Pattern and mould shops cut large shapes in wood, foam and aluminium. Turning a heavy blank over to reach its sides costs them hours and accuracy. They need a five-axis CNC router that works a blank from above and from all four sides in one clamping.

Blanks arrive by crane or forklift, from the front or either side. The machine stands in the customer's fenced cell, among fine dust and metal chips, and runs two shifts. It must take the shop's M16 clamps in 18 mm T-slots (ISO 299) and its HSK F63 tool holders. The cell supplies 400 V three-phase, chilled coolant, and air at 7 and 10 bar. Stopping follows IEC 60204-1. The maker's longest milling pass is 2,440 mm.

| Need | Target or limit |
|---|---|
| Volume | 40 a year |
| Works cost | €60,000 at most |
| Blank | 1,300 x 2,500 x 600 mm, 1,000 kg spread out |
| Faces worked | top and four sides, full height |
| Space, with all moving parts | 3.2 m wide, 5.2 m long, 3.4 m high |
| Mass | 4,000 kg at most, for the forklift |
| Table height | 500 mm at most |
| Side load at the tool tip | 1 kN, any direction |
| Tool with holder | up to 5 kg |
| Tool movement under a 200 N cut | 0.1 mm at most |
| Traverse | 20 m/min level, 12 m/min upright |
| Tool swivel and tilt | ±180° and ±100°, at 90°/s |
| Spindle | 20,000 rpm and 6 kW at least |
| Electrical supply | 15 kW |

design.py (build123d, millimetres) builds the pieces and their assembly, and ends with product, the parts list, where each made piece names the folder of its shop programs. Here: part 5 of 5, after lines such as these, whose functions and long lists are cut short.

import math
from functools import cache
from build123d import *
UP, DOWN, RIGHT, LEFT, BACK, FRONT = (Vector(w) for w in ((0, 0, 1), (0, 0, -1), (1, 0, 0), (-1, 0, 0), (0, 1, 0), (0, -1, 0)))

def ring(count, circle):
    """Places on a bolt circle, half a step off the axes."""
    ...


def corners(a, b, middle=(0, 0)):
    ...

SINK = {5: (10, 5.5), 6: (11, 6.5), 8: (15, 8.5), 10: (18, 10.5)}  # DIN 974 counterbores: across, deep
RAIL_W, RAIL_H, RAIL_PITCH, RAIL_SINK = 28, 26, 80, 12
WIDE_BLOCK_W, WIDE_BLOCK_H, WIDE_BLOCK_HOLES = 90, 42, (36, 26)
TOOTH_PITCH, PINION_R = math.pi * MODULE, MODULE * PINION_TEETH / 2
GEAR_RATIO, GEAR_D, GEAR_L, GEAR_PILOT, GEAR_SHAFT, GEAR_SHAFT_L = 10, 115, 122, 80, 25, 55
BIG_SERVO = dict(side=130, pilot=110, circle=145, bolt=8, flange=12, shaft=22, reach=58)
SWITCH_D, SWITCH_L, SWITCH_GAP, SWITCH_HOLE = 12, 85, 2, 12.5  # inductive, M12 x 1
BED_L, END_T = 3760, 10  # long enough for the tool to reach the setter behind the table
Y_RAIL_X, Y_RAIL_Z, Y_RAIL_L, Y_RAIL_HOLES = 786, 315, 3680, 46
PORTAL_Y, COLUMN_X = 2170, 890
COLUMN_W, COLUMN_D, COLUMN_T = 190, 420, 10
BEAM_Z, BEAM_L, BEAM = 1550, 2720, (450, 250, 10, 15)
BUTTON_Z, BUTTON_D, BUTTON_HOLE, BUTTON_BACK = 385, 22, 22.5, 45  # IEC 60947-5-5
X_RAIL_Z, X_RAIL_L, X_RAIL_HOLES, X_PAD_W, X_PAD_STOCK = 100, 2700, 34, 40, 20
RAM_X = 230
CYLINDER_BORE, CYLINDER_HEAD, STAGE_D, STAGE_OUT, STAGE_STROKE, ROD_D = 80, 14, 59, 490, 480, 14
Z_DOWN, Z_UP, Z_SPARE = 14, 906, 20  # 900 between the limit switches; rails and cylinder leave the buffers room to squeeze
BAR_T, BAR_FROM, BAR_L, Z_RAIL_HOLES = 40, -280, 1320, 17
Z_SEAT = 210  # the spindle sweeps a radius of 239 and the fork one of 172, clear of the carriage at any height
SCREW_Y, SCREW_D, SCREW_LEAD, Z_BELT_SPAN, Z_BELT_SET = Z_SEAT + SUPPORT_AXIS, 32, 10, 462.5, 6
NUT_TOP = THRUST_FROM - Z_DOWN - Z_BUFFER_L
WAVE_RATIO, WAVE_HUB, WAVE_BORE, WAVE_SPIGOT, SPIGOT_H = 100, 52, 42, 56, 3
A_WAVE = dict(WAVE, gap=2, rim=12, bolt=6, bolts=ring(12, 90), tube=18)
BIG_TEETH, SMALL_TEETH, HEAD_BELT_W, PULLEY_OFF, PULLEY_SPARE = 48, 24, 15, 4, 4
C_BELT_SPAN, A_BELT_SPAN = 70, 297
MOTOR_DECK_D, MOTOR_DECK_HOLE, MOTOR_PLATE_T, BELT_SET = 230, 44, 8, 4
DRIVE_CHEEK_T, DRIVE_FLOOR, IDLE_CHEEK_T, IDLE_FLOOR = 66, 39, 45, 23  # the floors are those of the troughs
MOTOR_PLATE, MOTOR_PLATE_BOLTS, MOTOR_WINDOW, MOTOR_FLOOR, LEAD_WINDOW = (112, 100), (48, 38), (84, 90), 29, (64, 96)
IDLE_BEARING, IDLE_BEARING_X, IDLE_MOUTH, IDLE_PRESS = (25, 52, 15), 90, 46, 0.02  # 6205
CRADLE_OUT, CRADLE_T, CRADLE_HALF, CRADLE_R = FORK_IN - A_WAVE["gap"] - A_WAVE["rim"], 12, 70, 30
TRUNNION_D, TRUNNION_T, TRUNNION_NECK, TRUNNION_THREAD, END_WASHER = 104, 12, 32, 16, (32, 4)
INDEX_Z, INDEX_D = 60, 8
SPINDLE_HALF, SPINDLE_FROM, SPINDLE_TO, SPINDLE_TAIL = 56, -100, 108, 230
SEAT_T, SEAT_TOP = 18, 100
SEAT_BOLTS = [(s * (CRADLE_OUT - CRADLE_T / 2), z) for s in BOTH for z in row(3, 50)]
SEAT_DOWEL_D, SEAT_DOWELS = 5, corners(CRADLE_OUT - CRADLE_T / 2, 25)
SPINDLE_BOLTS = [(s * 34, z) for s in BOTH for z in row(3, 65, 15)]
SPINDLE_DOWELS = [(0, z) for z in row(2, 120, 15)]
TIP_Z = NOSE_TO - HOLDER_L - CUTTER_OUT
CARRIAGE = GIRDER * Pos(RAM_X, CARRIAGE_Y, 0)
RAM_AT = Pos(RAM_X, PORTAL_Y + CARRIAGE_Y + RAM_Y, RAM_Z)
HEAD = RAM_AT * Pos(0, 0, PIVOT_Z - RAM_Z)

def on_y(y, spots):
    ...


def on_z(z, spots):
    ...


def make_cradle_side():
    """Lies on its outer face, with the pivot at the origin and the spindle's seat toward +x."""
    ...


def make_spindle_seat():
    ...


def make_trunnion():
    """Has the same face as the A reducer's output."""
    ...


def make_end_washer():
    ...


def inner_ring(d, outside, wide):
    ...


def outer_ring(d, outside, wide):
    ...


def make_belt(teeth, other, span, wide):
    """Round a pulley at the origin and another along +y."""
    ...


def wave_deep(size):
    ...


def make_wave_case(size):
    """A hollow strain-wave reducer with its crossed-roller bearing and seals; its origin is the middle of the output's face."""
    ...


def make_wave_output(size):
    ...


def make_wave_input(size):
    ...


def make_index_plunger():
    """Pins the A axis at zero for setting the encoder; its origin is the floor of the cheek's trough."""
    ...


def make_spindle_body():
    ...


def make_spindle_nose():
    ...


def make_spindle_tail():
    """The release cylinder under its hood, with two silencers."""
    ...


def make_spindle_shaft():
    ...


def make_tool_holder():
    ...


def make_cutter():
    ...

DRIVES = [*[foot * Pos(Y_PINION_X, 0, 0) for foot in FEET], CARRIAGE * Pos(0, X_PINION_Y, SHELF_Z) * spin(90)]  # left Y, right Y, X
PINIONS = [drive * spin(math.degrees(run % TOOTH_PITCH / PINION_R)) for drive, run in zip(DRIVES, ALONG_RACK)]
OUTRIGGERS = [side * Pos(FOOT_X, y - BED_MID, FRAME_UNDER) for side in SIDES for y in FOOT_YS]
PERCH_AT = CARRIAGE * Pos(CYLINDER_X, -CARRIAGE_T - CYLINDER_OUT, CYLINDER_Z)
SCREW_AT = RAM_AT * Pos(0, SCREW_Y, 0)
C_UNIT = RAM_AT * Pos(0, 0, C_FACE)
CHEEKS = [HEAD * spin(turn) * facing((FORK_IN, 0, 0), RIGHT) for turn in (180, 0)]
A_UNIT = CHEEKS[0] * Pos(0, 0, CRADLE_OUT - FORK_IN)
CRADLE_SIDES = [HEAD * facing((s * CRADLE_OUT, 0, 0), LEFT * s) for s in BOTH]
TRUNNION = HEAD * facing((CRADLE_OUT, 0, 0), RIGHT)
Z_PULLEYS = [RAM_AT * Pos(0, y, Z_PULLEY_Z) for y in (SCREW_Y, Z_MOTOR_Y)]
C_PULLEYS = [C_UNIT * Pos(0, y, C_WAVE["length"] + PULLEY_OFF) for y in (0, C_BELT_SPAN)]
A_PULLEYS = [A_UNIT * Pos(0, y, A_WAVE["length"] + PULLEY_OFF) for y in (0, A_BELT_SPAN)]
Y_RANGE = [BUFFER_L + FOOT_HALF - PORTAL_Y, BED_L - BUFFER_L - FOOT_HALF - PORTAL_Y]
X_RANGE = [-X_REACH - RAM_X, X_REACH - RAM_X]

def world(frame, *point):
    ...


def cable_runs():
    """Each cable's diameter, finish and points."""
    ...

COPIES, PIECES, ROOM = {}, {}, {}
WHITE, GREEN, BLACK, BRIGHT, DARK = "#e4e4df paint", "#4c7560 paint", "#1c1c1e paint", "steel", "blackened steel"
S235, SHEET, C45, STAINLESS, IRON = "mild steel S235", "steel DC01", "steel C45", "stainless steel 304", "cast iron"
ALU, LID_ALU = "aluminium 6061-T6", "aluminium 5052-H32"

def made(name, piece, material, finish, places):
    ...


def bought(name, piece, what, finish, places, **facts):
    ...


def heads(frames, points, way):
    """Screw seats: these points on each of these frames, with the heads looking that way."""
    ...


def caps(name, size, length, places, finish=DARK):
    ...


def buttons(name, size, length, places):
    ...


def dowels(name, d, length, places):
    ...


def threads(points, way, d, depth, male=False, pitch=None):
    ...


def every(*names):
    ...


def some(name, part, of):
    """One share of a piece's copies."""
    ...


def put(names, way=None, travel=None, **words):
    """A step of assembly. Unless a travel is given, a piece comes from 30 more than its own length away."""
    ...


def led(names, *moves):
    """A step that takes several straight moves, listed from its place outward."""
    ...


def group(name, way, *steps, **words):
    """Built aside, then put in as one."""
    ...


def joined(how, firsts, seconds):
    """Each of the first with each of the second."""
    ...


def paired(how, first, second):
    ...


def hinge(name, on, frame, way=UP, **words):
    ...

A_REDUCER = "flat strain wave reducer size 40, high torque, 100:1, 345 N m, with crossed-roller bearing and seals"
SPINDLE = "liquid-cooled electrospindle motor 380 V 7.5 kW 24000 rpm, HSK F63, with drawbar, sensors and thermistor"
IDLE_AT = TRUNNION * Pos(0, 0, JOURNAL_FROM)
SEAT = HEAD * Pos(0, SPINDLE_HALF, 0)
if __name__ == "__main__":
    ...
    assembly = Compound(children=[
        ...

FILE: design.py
        *buttons("Motor plate screw", 5, 20, heads(CHEEKS[:1], on_z(MOTOR_FLOOR + MOTOR_PLATE_T, corners(*MOTOR_PLATE_BOLTS, (0, A_BELT_SPAN))), UP)),  # Motor plate screw
        *bought("A belt", make_belt(BIG_TEETH, SMALL_TEETH, A_BELT_SPAN, HEAD_BELT_W), "timing belt HTD 775-5M-15", "black rubber", A_PULLEYS[:1], material="rubber", grams=45),  # A belt
        *bought("A case", make_wave_case(A_WAVE), A_REDUCER, DARK, [A_UNIT], grams=3600),  # A case
        *bought("A output", make_wave_output(A_WAVE), A_REDUCER, DARK, [A_UNIT], grams=1900, threads=threads(on_z(0, A_WAVE["bolts"]), DOWN, 6, wave_deep(A_WAVE) - 4)),  # A output
        *bought("A wave generator", make_wave_input(A_WAVE), A_REDUCER, BRIGHT, [A_UNIT], grams=540),  # A wave generator
        *caps("A case screw", 6, 16, heads([A_UNIT], on_z(A_WAVE["gap"] + SINK[6][1], ring(8, A_WAVE["circle"])), DOWN)),  # A case screw
        *bought("Idle outer ring", outer_ring(*IDLE_BEARING), "BEARING 6205", BRIGHT, [IDLE_AT]),  # Idle outer ring
        *bought("Idle inner ring", inner_ring(*IDLE_BEARING), "BEARING 6205", BRIGHT, [IDLE_AT]),  # Idle inner ring
        *bought("Index plunger", make_index_plunger(), "index plunger M16 x 1.5, pin 8, stroke 12, with rest position", "black plastic", [CHEEKS[1] * Pos(0, INDEX_Z, IDLE_FLOOR)], grams=110,
                threads=threads([(0, 0, 0)], UP, 16, IDLE_FLOOR - 1, male=True, pitch=1.5)),  # Index plunger

        *made("Cradle side", make_cradle_side(), ALU, "aluminium", CRADLE_SIDES),  # Cradle side
        *caps("Cradle screw", 6, 16, heads(CRADLE_SIDES, on_z(CRADLE_T - SINK[6][1], A_WAVE["bolts"]), UP)),  # Cradle screw
        *made("Trunnion", make_trunnion(), C45, DARK, [TRUNNION]),  # Trunnion
        *made("End washer", make_end_washer(), C45, DARK, [IDLE_AT * Pos(0, 0, IDLE_BEARING[2])]),  # End washer
        *caps("Trunnion screw", 8, 16, [IDLE_AT * Pos(0, 0, IDLE_BEARING[2] + END_WASHER[1])]),  # Trunnion screw
        *made("Spindle seat", make_spindle_seat(), ALU, "aluminium", [SEAT]),  # Spindle seat
        *caps("Seat screw", 6, 30, heads([SEAT], on_y(SEAT_T, SEAT_BOLTS), BACK)),  # Seat screw
        *dowels("Seat dowel", SEAT_DOWEL_D, 24, heads([SEAT], on_y(-10, SEAT_DOWELS), BACK)),  # Seat dowel
        *dowels("Spindle dowel", 8, 24, heads([SEAT], on_y(-8, SPINDLE_DOWELS), BACK)),  # Spindle dowel
        *bought("Spindle body", make_spindle_body(), SPINDLE, "#323c5e paint", [HEAD], grams=10500, threads=threads(on_y(SPINDLE_HALF, SPINDLE_BOLTS), BACK, 8, 13)),  # Spindle body
        *bought("Spindle nose", make_spindle_nose(), SPINDLE, "#2e2220 steel", [HEAD * Pos(0, 0, SPINDLE_FROM)], grams=1900),  # Spindle nose
        *bought("Spindle tail", make_spindle_tail(), SPINDLE, "#2c2c32 paint", [HEAD * Pos(0, 0, SPINDLE_TO)], grams=2800),  # Spindle tail
        *bought("Spindle shaft", make_spindle_shaft(), SPINDLE, BRIGHT, [HEAD], grams=4800),  # Spindle shaft
        *caps("Spindle screw", 8, 20, heads([SEAT], on_y(SEAT_T - SINK[8][1], SPINDLE_BOLTS), BACK)),  # Spindle screw
        *bought("Tool holder", make_tool_holder(), "shrink-fit chuck HSK F63, 12 mm", DARK, [HEAD], grams=750),  # Tool holder
        *bought("Cutter", make_cutter(), "carbide bull-nose cutter 12 mm, 2 flutes", BRIGHT, [HEAD * Pos(0, 0, TIP_Z)]),  # Cutter
    ])

    def weld_column(k, front, back):
        """The seams of one column, MIG fillets."""
        faces, walls, ribs = [front, back], [f"Outer wall-{k}", f"Inner wall-{k}"], some("Column rib", k - 1, 2)
        return (joined("weld", faces + walls, [f"Column flange-{k}", "Beam-1"]) + joined("weld", faces, walls + [f"Soffit-{k}"])
                + joined("weld", ribs, [front, f"Inner wall-{k}"]) + joined("weld", [f"Soffit-{k}"], [f"Inner wall-{k}"]))

    def build_column(k, front, back, out):
        return group(f"column {k}", DOWN, put(front), put(f"Inner wall-{k}", BACK), put(some("Column rib", k - 1, 2), BACK), put(f"Outer wall-{k}", out), put(f"Soffit-{k}", BACK),
                     put(back, BACK), put(f"Column flange-{k}", DOWN))

    def fit_drive(k, key_way, *moves):
        """A reducer with its pinion, cup and brush goes in from above, and its servo after it; moves lead out through a hatch."""
        def lowered(lift):
            return {"path": [list(move) for move in (UP * lift, *moves)]}

        return [*group(f"drive {k}", None, put([f"Reducer case-{k}", f"Reducer output-{k}", f"Reducer input-{k}"]), put(f"Pinion-{k}", DOWN), put(f"Pinion screw-{k}", key_way),
                       put(f"Drive plate-{k}", DOWN), put(some("Reducer screw", k - 1, 3), DOWN), put(f"Oil brush-{k}", DOWN), put(some("Brush screw", k - 1, 3), DOWN), **lowered(190)),
                put(some("Drive washer", k - 1, 3), **lowered(130)), put(some("Y drive screw", k - 1, 2) if moves else "X drive screw", **lowered(130)),
                put([f"Servo stator-{k}", f"Servo rotor-{k}"], **lowered(110)), put(some("Servo screw", k - 1, 3), **lowered(190)),
                put(f"Hub screw-{k}", world(DRIVES[k - 1], *BACK) - DRIVES[k - 1].position, BIG_SERVO["side"] * 0.7)]

    def fit_distributor(k, way):
        return [put(f"Distributor-{k}", way), put(some("Distributor screw", k - 1, 3), way)]

    def fit_switches(k, way, nuts):
        """Three switches, each between two nuts."""
        return [put(some("Switch", k, 3), way), put(some("Switch nut", 2 * k, 6), nuts, SWITCH_L), put(some("Switch nut", 2 * k + 1, 6), -nuts, SWITCH_L)]

    def fit_box(k, way):
        return [put(some(name, k - 1, 2), way, COLUMN_W + 30) for name in BOX_PARTS]

    BOX_PARTS = ("Box", "Box screw", "Switch board", "Board screw", "Box lid", "Box lid screw")
    DRIVE_PARTS = ("Drive plate", "Drive washer", "Reducer case", "Reducer screw", "Servo stator", "Servo screw", "Oil brush", "Brush screw", "Distributor", "Distributor screw")
    KEY_WAYS = [world(at, 1, 0, 0) - at.position for at in PINIONS]
    OUTWARD = ((1, LEFT), (2, RIGHT))
    RACK_DRIVES = (("left Y", "Y", "portal", "Y rack-1", -1), ("right Y", "Y", "portal", "Y rack-2", 1), ("X", "X", "carriage", "X rack-1", -1))
    PINION_TURN = math.degrees(1 / PINION_R)
    TIP = world(HEAD, 0, 0, TIP_Z)

    product = {
        "name": "Five-axis CNC router",
        "yearly": 40,
        "pieces": PIECES,
        # An energy chain stays in its anchors, and its loop rolls at half the axis's speed, with length to spare at both ends of the travel.
        "bodies": {
            "bed": every("Side tube"),
            "portal": [*every("Y block", "Foot plate", "Apron", "Striker", "Pinion pan", "Pan screw", "Y block screw", "Lubricator", "Lubricator nut", "Beam grommet",
                              "Y drive screw", "Column flange", "Column dowel", "Column screw", "Column face", "Entry face",
                              "Outer wall", "Inner wall", "Column rib", "Soffit", "Chain shelf", "Hatch cover", "Hatch screw", "Beam", "Diaphragm", "Beam cap", "X rail pad", "X rack pad",
                              "X rail", "X rail screw", "X rack", "X rack screw", "X stop", "X stop screw", "X buffer", "X tray", "X tray screw", "X anchor", "X anchor screw",
                              "Y chain", "Y chain screw", "Stop button", "Button nut", "Entry grommet", "Beam cover", "Beam cover screw"),
                       *[copy for name in DRIVE_PARTS for k in (0, 1) for copy in some(name, k, 3)], *[copy for name in BOX_PARTS for copy in some(name, 0, 2)],
                       *some("Switch", 0, 3), *some("Switch nut", 0, 3), *some("Dog", 0, 2)],
            "carriage": [*every("X block", "Carriage plate", "X block screw", "Left riser", "Right riser", "Nut pad", "Switch bracket", "Bracket screw", "Mast post", "Mast post screw",
                                "Loom grommet", "X chain nut", "Shelf", "Shelf screw", "Chain arm", "Chain bridge", "Bridge screw", "X chain", "X chain screw", "X drive screw", "Z block",
                                "Z block screw", "Nut block", "Nut block screw", "Ball nut", "Ball nut screw", "Z buffer", "Perch", "Perch screw", "Cylinder head", "Cylinder barrel",
                                "Cylinder screw", "Regulator", "Regulator screw", "Chain mast", "Mast screw", "Z anchor", "Z anchor screw"),
                         *[copy for name in DRIVE_PARTS for copy in some(name, 2, 3)], *[copy for name in BOX_PARTS for copy in some(name, 1, 2)],
                         *COPIES["Switch"][3:], *COPIES["Switch nut"][6:]],
            **{f"{name} pinion": [f"Reducer output-{k}", f"Pinion-{k}", f"Pinion screw-{k}"] for k, (name, *_) in enumerate(RACK_DRIVES, 1)},
            **{f"{name} rotor": [f"Reducer input-{k}", f"Hub screw-{k}", f"Servo rotor-{k}"] for k, (name, *_) in enumerate(RACK_DRIVES, 1)},
            "stage": ["Cylinder stage-1"],
            "ram": [*every("Ram tube", "Ram sole", "Ram cap", "Left rail bar", "Right rail bar", "Rod lug", "Z rail", "Z rail screw", "Thrust block", "Thrust block screw", "Thrust pad",
                           "Tail block", "Tail outer ring", "Tail block screw", "Tail pad", "Z stator", "Z servo screw", "Z belt", "Belt guard", "Guard screw", "Chain hanger", "Hanger screw", "Manifold",
                           "Manifold screw", "Nozzle", "Nozzle screw", "Cylinder rod", "Rod eye", "Eye screw", "C plate", "C dowel", "C plate screw", "C case", "C case screw", "Post",
                           "Motor deck", "Post screw", "Head stator-1", "C belt", "Z chain", "Z chain screw", "Z chain nut", "Z servo washer", "Z servo nut", "Ram cover", "Ram cover screw",
                           "Ram grommet", "Cap grommet", "Support dowel", "Tie bar", "Chain guide", "Chain guide screw", "Elbow-1",
                           "Brake plate", "Brake plate screw", "Brake case", "Brake case screw", "Brake plug"),
                    *some("Head servo screw", 0, 2), *some("Dog", 1, 2), *some("Elbow screw", 0, 2)],
            "Z screw": every("Ball screw", "Thrust inner ring", "Locknut", "Tail inner ring", "Circlip", "Screw pulley", "Screw pulley screw", "Brake hub", "Brake washer", "Brake hub screw"),
            "Z rotor": every("Z rotor", "Z motor pulley", "Z motor pulley screw"),
            "C input": every("C wave generator", "Big pulley-1", "Big pulley screw-1"),
            "C rotor": ["Head rotor-1", "Small pulley-1", "Small pulley screw-1"],
            "fork": [*every("C output", "Yoke", "Yoke screw", "Yoke sole", "Sole screw", "Drive cheek", "Idle cheek", "Cheek dowel", "Cheek screw", "Drive lid", "Idle lid", "Lid screw",
                            "Motor plate", "Motor plate screw", "Head stator-2", "A belt", "A case", "A case screw", "Idle outer ring", "Index plunger", "Drive cheek screw", "Elbow-2"),
                     *some("Head servo screw", 1, 2), *some("Elbow screw", 1, 2)],
            "A input": every("A wave generator", "Big pulley-2", "Big pulley screw-2"),
            "A rotor": ["Head rotor-2", "Small pulley-2", "Small pulley screw-2"],
            "cradle": every("A output", "Cradle side", "Cradle screw", "Trunnion", "Idle inner ring", "End washer", "Trunnion screw", "Spindle seat", "Seat screw", "Seat dowel", "Spindle dowel",
                            "Spindle body", "Spindle nose", "Spindle tail", "Spindle screw"),
            "spindle": every("Spindle shaft", "Tool holder", "Cutter"),
        },
        # All welds are MIG fillets; each weldment is stress-relieved before its seats are milled or ground. Screws and set screws that have no lock nut
        # are set with medium threadlocker, except in covers and plastics. Dowels are m6 in reamed holes and the tail bearing sits on a k5
        # journal; both are drawn at their nominal size
        "joins": [
            *joined("weld", ["Side tube"], ["Cross tube", "End plate"]),
            *joined("weld", COPIES["Bearer"][1:-1], ["Cross tube"]),
            *paired("weld", ["Bearer-1", "Bearer-5"], ["Side tube"]),
            *[join for k in (0, 1) for join in joined("weld", some("Ledge", k, 2), [f"Side tube-{k + 1}"])],
            *paired("weld", ["Y rack pad"], ["Ledge"]),
            *[join for k in (0, 1) for join in joined("weld", some("Outrigger", k, 2) + some("Outrigger gusset", k, 2), [f"Side tube-{k + 1}"])],
            *[join for k in range(len(OUTRIGGERS)) for join in joined("weld", some("Outrigger gusset", k, len(OUTRIGGERS)), [f"Outrigger-{k + 1}"])],
            *joined("weld", ["Tray arm"], ["Side tube-1"]),
            *joined("weld", ["Deck rail"], ["Bearer"]),
            *paired("weld", ["Y dog"], ["Ledge-3", "Ledge-4"]),
            *[join for k, host in enumerate(("Beam-1", "Right rail bar-1")) for join in joined("weld", some("Dog", k, 2), [host])],
            *paired("weld", ["Apron"], ["Foot plate"]),
            *[join for k in (0, 1) for join in joined("weld", some("Striker", k, 2), [f"Foot plate-{k + 1}", f"Apron-{k + 1}"])],
            *weld_column(1, "Column face-1", "Entry face-1"),
            *weld_column(2, "Column face-2", "Column face-3"),
            *joined("weld", ["Chain shelf"], ["Entry face"]),
            *joined("weld", ["Diaphragm", "Beam cap", "X rail pad", "X rack pad"], ["Beam"]),
            *joined("weld", ["Chain arm", "Left riser", "Right riser", "Nut pad"], ["Carriage plate"]),
            *joined("weld", ["Ram sole", "Ram cap", "Left rail bar", "Right rail bar", "Tie bar"], ["Ram tube"]),
            *joined("weld", ["Thrust pad", "Tail pad"], ["Left rail bar", "Right rail bar"]),
            *joined("weld", ["Rod lug"], ["Right rail bar"]),
            *[join for k in (0, 1) for join in joined("press", some("Column dowel", k, 2), [f"Foot plate-{k + 1}"])],
            *joined("press", ["C dowel"], ["C plate"]),
            *joined("press", ["Cheek dowel"], ["Yoke"]),
            *joined("press", ["Spindle dowel", "Seat dowel"], ["Spindle seat"]),
            *[join for k, pad in enumerate(("Thrust pad", "Tail pad")) for join in joined("press", some("Support dowel", k, 2), [pad])],
            *joined("press", ["Tail inner ring"], ["Ball screw"]),
            *joined("press", ["Idle outer ring"], ["Idle cheek"]),
            *paired("clamp", ["Reducer input"], ["Servo rotor"]),
            ["Tool holder-1", "Spindle shaft-1", "press"],  # the spindle's drawbar pulls the hollow taper tight, and air releases it
            ["Cutter-1", "Tool holder-1", "press"],  # shrunk in with heat
            ["Brake plug-1", "Brake plate-1", "press"],
        ],
        # The slides' ranges run from buffer to buffer.
        "joints": [
            {"name": "Y", "type": "slide", "on": "bed", "moves": "portal", "at": [0, PORTAL_Y, Y_RAIL_Z + RAIL_H / 2], "axis": list(BACK), "range": Y_RANGE},
            {"name": "X", "type": "slide", "on": "portal", "moves": "carriage", "at": list(world(CARRIAGE, 0, WIDE_BLOCK_H - RAIL_H / 2, 0)), "axis": list(RIGHT), "range": X_RANGE},
            {"name": "Z", "type": "slide", "on": "carriage", "moves": "ram", "at": list(world(RAM_AT, 0, Z_SEAT + RAIL_H / 2, NUT_TOP)), "axis": list(UP), "range": [-Z_DOWN, Z_UP]},
            {**hinge("C", "ram", C_UNIT, range=[-213, 213]), "moves": "fork"},
            {**hinge("A", "fork", HEAD, RIGHT, range=[-120, 120]), "moves": "cradle"},
            hinge("spindle", "cradle", HEAD),
            *[hinge(f"{name} {what}", on, at) for (name, _, on, *_), at in zip(RACK_DRIVES, DRIVES) for what in ("pinion", "rotor")],
            hinge("Z screw", "ram", SCREW_AT),
            hinge("Z rotor", "ram", Z_PULLEYS[1]),
            hinge("C input", "ram", C_PULLEYS[0]),
            hinge("C rotor", "ram", C_PULLEYS[1]),
            hinge("A input", "fork", A_PULLEYS[0], DOWN),
            hinge("A rotor", "fork", A_PULLEYS[1], DOWN),
            {"name": "stage", "type": "slide", "on": "carriage", "moves": "stage", "at": list(PERCH_AT.position), "axis": list(UP), "range": [0, STAGE_STROKE]},
        ],
        "stops": [
            {"joint": "Y", "at": Y_RANGE[0], "between": ["Striker-2", "Y buffer-1"]},
            {"joint": "Y", "at": Y_RANGE[1], "between": ["Striker-1", "Y buffer-4"]},
            {"joint": "X", "at": X_RANGE[0], "between": ["Carriage plate-1", "X buffer-1"]},
            {"joint": "X", "at": X_RANGE[1], "between": ["Carriage plate-1", "X buffer-2"]},
            {"joint": "Z", "at": -Z_DOWN, "between": ["Thrust block-1", "Z buffer-1"]},
            {"joint": "Z", "at": Z_UP, "between": ["Tail block-1", "Z buffer-3"]},
        ],
        "couples": [
            *[{"follows": f"{name} pinion", "drive": axis, "ratio": sign * PINION_TURN, "between": [f"Pinion-{k}", rack], "unit": True}
              for k, (name, axis, _, rack, sign) in enumerate(RACK_DRIVES, 1)],
            *[{"follows": f"{name} rotor", "drive": f"{name} pinion", "ratio": GEAR_RATIO, "between": [f"Reducer input-{k}", f"Reducer output-{k}"], "unit": True}
              for k, (name, *_) in enumerate(RACK_DRIVES, 1)],
            {"follows": "Z screw", "drive": "Z", "ratio": 360 / SCREW_LEAD, "between": ["Ball screw-1", "Ball nut-1"], "unit": True},
            {"follows": "Z rotor", "drive": "Z screw", "between": ["Z motor pulley-1", "Screw pulley-1"], "belt": "Z belt-1"},
            {"follows": "C input", "drive": "C", "ratio": -WAVE_RATIO, "between": ["C wave generator-1", "C output-1"], "unit": True},
            {"follows": "C rotor", "drive": "C input", "between": ["Small pulley-1", "Big pulley-1"], "belt": "C belt-1"},
            {"follows": "A input", "drive": "A", "ratio": -WAVE_RATIO, "between": ["A wave generator-1", "A output-1"], "unit": True},
            {"follows": "A rotor", "drive": "A input", "between": ["Small pulley-2", "Big pulley-2"], "belt": "A belt-1"},
        ],
        "followers": [{"joint": "stage", "between": ["Cylinder stage-1", "Rod eye-1"], "toward": -1}],
        # Racks: 8.3 N m x 10 x 0.85 / 0.03 m. Z: 8.3 N m x 2 pi x 0.9 / 0.01 m. At 9 bar the cylinder lifts 2.0 kN, nearly all of the ram and head,
        # and the non-return valve keeps that air in. If the belt breaks, the screw's own brake holds 8 N m x 2 pi / 0.01 m = 5.0 kN.
        # C and A: 2.39 N m x 2 x 100 x 0.7, against 233 N m from 1 kN at the tip; their peak is the reducer's. Spindle: 7.5 kW from 12,000 rpm.
        "drives": [
            *[{"joint": axis, "by": [f"Servo stator-{k}", f"Servo rotor-{k}"], "rated": 2300, "peak": 5800, "speed": 417} for k, (_, axis, *_) in enumerate(RACK_DRIVES, 1)],
            {"joint": "Z", "by": ["Z stator-1", "Z rotor-1"], "rated": 4700, "peak": 11000, "speed": 250, "brake": True},
            {"joint": "C", "by": ["Head stator-1", "Head rotor-1"], "rated": 330, "peak": 738, "speed": 120, "brake": True},
            {"joint": "A", "by": ["Head stator-2", "Head rotor-2"], "rated": 330, "peak": 738, "speed": 120, "brake": True},
            {"joint": "spindle", "by": ["Spindle body-1", "Spindle shaft-1"], "rated": 6, "peak": 7.2, "speed": 144000},
        ],
        "tools": [{"on": "Cutter-1", "at": list(TIP), "payload_kg": 5}],
        # Cabinet, chiller and air set stand apart. The cabinet holds the fuses, the drives and the inverter with their overload trips, and a two-channel safety relay.
        # the relay takes their torque off and lets the brakes close; the spindle is braked in 3 s and then cut off. If the mains fail, each drive shorts its motor
        # through its dynamic brake. Everything comes in at the socket and the unions on the bed:
        #   400 V, 5.4 A (14 A peak) from each of four drives   left Y, right Y, X, Z motor    4 x 1.5 mm2, d 10; Z's with a pair for its 24 V 0.8 A brake
        #   230 V, 4.4 A (13 A peak) from each of two drives    C and A motor                  4 x 0.75 mm2 and a pair for the 24 V 0.3 A brake, d 7
        #   5 V, 0.2 A from each drive                          its motor's encoder            shielded pairs, d 7 and d 6
        #   24 V, 1 A from the safety relay                     the ball screw's brake         2 x 0.75 mm2, d 6
        #   380 V, 16 A from the inverter                       spindle                        4 x 2.5 mm2, d 11, to the manifold, through C and on in the conduit
        #   24 V, 2 A from the cabinet's supply                 spindle sensors, air valves    d 7, the same way
        #                                                       two switch boards              8 x 0.34 mm2, d 7; from them d 4 to each of nine switches and so to the controller's inputs
        #                                                       tool setter                    d 5, to the probe input
        #                                                       balance pressure sensor        d 4, to an input that stops Z and closes both its brakes below 8 bar
        #   24 V test pulses from the safety relay              two stop buttons               4 x 0.5 mm2, d 6, one to each
        #   protective earth                                    a stud on the bed, 10 mm2; each moving link by the earth core of its motor's cable
        #   coolant, 3 l/min at 4 bar from the chiller          spindle jacket, out and back   d 8
        #   air, 7 bar                                          manifold (tool release, purge, blast nozzle)   d 8
        #   air, 10 bar from the shop's line                    regulator, and so the balance cylinder   d 8
        #   oil, from the lubricator                            three distributors, and so 12 blocks, 3 pinions and the ball nut   d 4
        "cables": [{"d": d, "finish": finish, "through": [[body, [round(c, 2) for c in point], [round(c, 4) for c in way.normalized()]] for body, point, way in run]}
                   for (d, finish), run in cable_runs()],
        # each belt is slipped over its pulleys with the motor slid in, and tightened by sliding the motor out
        "order": [
            put("Side tube-1"), put("Cross tube", RIGHT), put("Side tube-2", RIGHT), put("Bearer", UP),
            *[put(copy, out) for k, out in OUTWARD for copy in some("Ledge", k - 1, 2)],
            *[put(some(name, k - 1, 2), out) for k, out in OUTWARD for name in ("Y rack pad", "Outrigger", "Outrigger gusset")],
            put("Tray arm", LEFT), put("Y dog", RIGHT), put("Deck rail", UP), put("End plate-1", FRONT), put("End plate-2", BACK),
            put("Levelling foot", DOWN), *[led(some("Foot nut", k - 1, 2), UP * 90, out * 200) for k, out in OUTWARD],
            put("Y rail", UP), put("Y rail screw", UP), put("Y rack", UP), put("Y rack screw", UP),
            *[put(f"Y block-{k}", way, BED_L) for k, way in ((1, BACK), (2, FRONT), (3, FRONT), (4, BACK))],
            *[step for k, out in OUTWARD for step in group(
                f"foot {k}", out, put(f"Foot plate-{k}"), put(some("Striker", k - 1, 2), DOWN), put(f"Apron-{k}", DOWN),
                *([*fit_switches(0, UP, DOWN), put("Lubricator", out), put("Lubricator nut", -out)] if out is RIGHT else []), *fit_distributor(k, DOWN))],
            put("Y block screw", UP), *[put(f"Pinion pan-{k}", out) for k, out in OUTWARD], put("Pan screw", DOWN),
            put("Tube grommet-1", LEFT), put("Tube grommet-2", RIGHT), put("Earth lug", LEFT), put("Earth screw", LEFT),
            put("Table plate", UP), put("Table screw", UP), put("Deck", UP), put("Deck screw", UP), put("Deck grommet", UP), put("Tool setter", UP), put("Setter screw", UP),
            *group("portal frame", UP,
                   put("Beam"), *[put(f"Diaphragm-{k}", way, BEAM_L / 4) for k, way in ((2, LEFT), (1, LEFT), (3, RIGHT), (4, RIGHT))], put("Beam cap-1", LEFT), put("Beam cap-2", RIGHT),
                   *[put(copy, FRONT) for copy in COPIES["X rail pad"]], put("X rack pad", UP), put(some("Dog", 0, 2), UP),
                   *build_column(1, "Column face-1", "Entry face-1", LEFT), *build_column(2, "Column face-2", "Column face-3", RIGHT),
                   put("Chain shelf", BACK)),
            # the portal is squared and bolted down; then flange and foot are reamed together for the dowels
            *[led(some(name, k - 1, 2), UP * 70, out * 600) for name in ("Column screw", "Column dowel") for k, out in OUTWARD],
            *[step for k, out in OUTWARD for step in fit_drive(k, KEY_WAYS[k - 1], out * 400)], *fit_box(1, RIGHT),
            put("Entry grommet", BACK), put("Beam grommet-1", UP), led(["Beam grommet-2", "Beam grommet-3"], UP * 115, BACK * 300),
            put("X rail", FRONT), put("X rail screw", FRONT), put("X rack", UP), put("X rack screw", UP),
            put(["X block-1", "X block-3"], LEFT, X_RAIL_L), put(["X block-2", "X block-4"], RIGHT, X_RAIL_L),
            *group("carriage frame", UP,
                   put("Carriage plate"), put(["Left riser", "Right riser"], FRONT), put("Nut pad", FRONT), put("Chain arm", BACK),
                   put("Shelf", BACK), put("Shelf screw", FRONT), put("Mast post", FRONT), put("Mast post screw", BACK), put("Loom grommet", BACK),
                   *group("Z switches", FRONT, put("Switch bracket"), *fit_switches(2, BACK, BACK)), put("Bracket screw", FRONT),
                   *fit_switches(1, UP, DOWN), *fit_box(2, BACK), *fit_distributor(3, BACK)),
            put("X block screw", FRONT),
            *group("ram frame", FRONT,
                   put("Ram tube"), led("Tie bar", RIGHT * 20, UP * 200), put("Ram sole", DOWN), put("Ram cap", UP), put("Left rail bar", BACK), put(["Thrust pad", "Tail pad"], RIGHT), put("Right rail bar", RIGHT),
                   put("Rod lug", RIGHT), put(some("Dog", 1, 2), RIGHT), put("Support dowel", BACK),
                   put("Z rail", BACK), put("Z rail screw", BACK), put(["Z block-1", "Z block-3"], UP, BAR_L), put(["Z block-2", "Z block-4"], UP, BAR_L),
                   *group("screw set", BACK,
                          put(["Ball screw", "Ball nut"]), put("Nut block", DOWN, BAR_L), put("Ball nut screw", UP), put(some("Z buffer", 0, 2), UP), put(some("Z buffer", 1, 2), DOWN),
                          put(["Thrust block", "Thrust inner ring"], UP), put("Locknut", UP), put(["Tail block", "Tail outer ring", "Tail inner ring"], DOWN), put("Circlip", in_place="opened")),
                   put("Thrust block screw", BACK), put("Tail block screw", BACK),
                   put(["Z stator", "Z rotor"], DOWN), put("Z servo screw", DOWN), put("Z servo washer", UP), put("Z servo nut", UP),
                   put("Cap grommet", UP), put("Ram grommet", LEFT), put(["Screw pulley", "Z motor pulley"], UP), put(["Screw pulley screw", "Z motor pulley screw"], RIGHT),
                   put("Z belt", in_place="wound"), put("Belt guard", UP), put("Guard screw", UP),
                   *group("screw brake", UP, put(["Brake case", "Brake hub"]), put("Brake plate", UP), put("Brake case screw", DOWN)),
                   put("Brake plate screw", UP), put("Brake washer", UP), put("Brake hub screw", UP), put("Brake plug", UP), put("Chain hanger", LEFT), put("Hanger screw", LEFT),
                   put("Chain guide", FRONT), put("Chain guide screw", FRONT)),
            put("Z block screw", BACK), put("Nut block screw", BACK), *fit_drive(3, KEY_WAYS[2]),
            *group("balance", FRONT, put([f"Cylinder {part}" for part in ("head", "barrel", "stage", "rod")]), put("Perch", DOWN), put("Cylinder screw", DOWN), put("Rod eye", DOWN)),
            put("Perch screw", BACK), put("Eye screw", FRONT), put("Regulator", RIGHT), put("Regulator screw", RIGHT), put("Chain mast", FRONT), put("Mast screw", FRONT),
            *group("C unit", DOWN,
                   put("C plate"), put("C dowel", UP), put(["C case", "C output", "C wave generator"], DOWN), put("C case screw", DOWN), put("Big pulley-1", UP), put("Big pulley screw-1", RIGHT),
                   put("Post", UP),
                   *group("C motor", UP, put("Motor deck"), put(["Head stator-1", "Head rotor-1"], UP), put(some("Head servo screw", 0, 2), UP), put("Small pulley-1", DOWN), put("Small pulley screw-1", RIGHT)),
                   put("C belt", in_place="wound"), put("Post screw", UP)),
            put("C plate screw", DOWN), put("Ram cover", RIGHT), put("Ram cover screw", RIGHT), put("Nozzle", LEFT), put("Nozzle screw", LEFT),
            *group("yoke", DOWN, put("Yoke"), put(some("Cheek dowel", 0, 2), LEFT), put(some("Cheek dowel", 1, 2), RIGHT)),
            put("Yoke screw", DOWN),
            *group("drive side", LEFT, put("Drive cheek"), *group("A unit", RIGHT, put(["A case", "A output", "A wave generator"]), put("Big pulley-2", LEFT), put("Big pulley screw-2", FRONT)),
                   put("A case screw", RIGHT), put("Cradle side-1", RIGHT), put(some("Cradle screw", 0, 2), RIGHT)),
            put("Drive cheek screw", LEFT),

            *group("idle side", RIGHT, put("Idle cheek"), put(["Idle outer ring", "Idle inner ring"], RIGHT), put("Trunnion", LEFT), put("End washer", RIGHT), put("Trunnion screw", RIGHT),
                   put("Cradle side-2", LEFT), put(some("Cradle screw", 1, 2), LEFT)),
            put("Cheek screw", RIGHT),
            *group("A motor", LEFT, put("Motor plate"), put(["Head stator-2", "Head rotor-2"], RIGHT), put(some("Head servo screw", 1, 2), RIGHT), put("Small pulley-2", LEFT), put("Small pulley screw-2", FRONT)),
            put("A belt", in_place="wound"), put("Motor plate screw", LEFT), put("Yoke sole", DOWN), put("Sole screw", DOWN),
            put("Drive lid", LEFT), put(some("Lid screw", 0, 2), LEFT), put("Idle lid", RIGHT), put(some("Lid screw", 1, 2), RIGHT), put("Index plunger", RIGHT),
            *group("seat", BACK, put("Spindle seat"), put("Spindle dowel", FRONT)),
            # the seat is trammed square to A and centred on C; then seat and sides are reamed together for the dowels
            put("Seat screw", BACK), put("Seat dowel", BACK),
            *group("spindle", FRONT, put(["Spindle body", "Spindle nose", "Spindle tail", "Spindle shaft"]), *group("tool", DOWN, put("Tool holder"), put("Cutter", DOWN))),
            put("Spindle screw", BACK),
            put("Y tray", LEFT), put("Y tray screw", UP), put("Socket panel", LEFT), led("Panel screw", UP * 30, LEFT * 200),
            put("Union", FRONT), put("Union nut", BACK), put("Socket", FRONT), led("Inlet box", BACK * 30, LEFT * 200), put("Socket screw", FRONT),
            put("X tray", BACK), put("X tray screw", UP), put("Chain bridge", UP), put("Bridge screw", UP), put("Manifold", FRONT), put("Manifold screw", FRONT),
            put("Elbow", FRONT), put("Elbow screw", FRONT),
            # the chains are laid into their trays and bent up to their moving ends
            put(["Y chain", "Y anchor"], in_place="threaded"), put("Y chain screw", UP, 90), put(some("Y anchor screw", 1, 2), LEFT), led(some("Y anchor screw", 0, 2), RIGHT * 30, DOWN * 60, LEFT * 300),
            put(["X chain", "X anchor"], in_place="threaded"), put("X chain screw", UP, 90), put("X chain nut", DOWN),
            led(some("X anchor screw", 0, 2), FRONT * 20, UP * 420), put(some("X anchor screw", 1, 2), BACK),
            put(["Z chain", "Z anchor"], in_place="threaded"), put("Z chain screw", FRONT, 90), put("Z chain nut", BACK), led("Z anchor screw", FRONT * 80, LEFT * 200),
            *[step for k, way in ((0, FRONT), (1, BACK)) for step in (put(some("End stop", k, 2), way), put(some("End stop screw", k, 2), way), put(some("Y buffer", k, 2), -way))],
            put("X stop", FRONT), put("X stop screw", FRONT), put("X buffer-1", RIGHT), put("X buffer-2", LEFT),
            put("Beam cover", BACK), put("Beam cover screw", BACK),
            *[step for k, out in OUTWARD for step in (*group(f"hatch {k}", out, put(f"Hatch cover-{k}"), put(f"Stop button-{k}", out), put(f"Button nut-{k}", -out, BUTTON_BACK + 10)),
                                                      put(some("Hatch screw", k - 1, 2), out))],
        ],
        "show": [
            {"move": {"Z": 600, "Y": -700, "X": -RAM_X, "spindle": 720}, "seconds": 1.4},
            {"move": {"Z": 130, "X": -RAM_X - 480, "C": -90, "A": 50, "spindle": 1800}, "seconds": 1.1},
            {"move": {"X": -RAM_X, "Y": -1180, "C": 0, "spindle": 2880}, "seconds": 1, "steady": True},
            {"move": {"X": -RAM_X + 480, "Y": -700, "C": 90, "spindle": 3960}, "seconds": 1, "steady": True},
            {"move": {"X": -RAM_X, "Z": 350, "A": 0, "spindle": 4500}, "seconds": 0.6, "steady": True},
            {"move": {"X": -RAM_X - 620, "Z": 30, "A": -80, "spindle": 5040}, "seconds": 0.8, "steady": True},
            {"move": {"X": 0, "Y": 0, "Z": 0, "C": 0, "A": 0, "spindle": 5760}, "seconds": 1.2},
        ],
        "carries": [{"on": every("Table plate"), "newtons": 10000}],
        "spec": {
            "grams": 3500000,
            "volts": 400, "watts": 15000,
            "loads": [{"on": "Tool holder-1", "newtons": 1000, "way": list(way), "at": list(TIP)} for way in (RIGHT, BACK)],
        },
    }
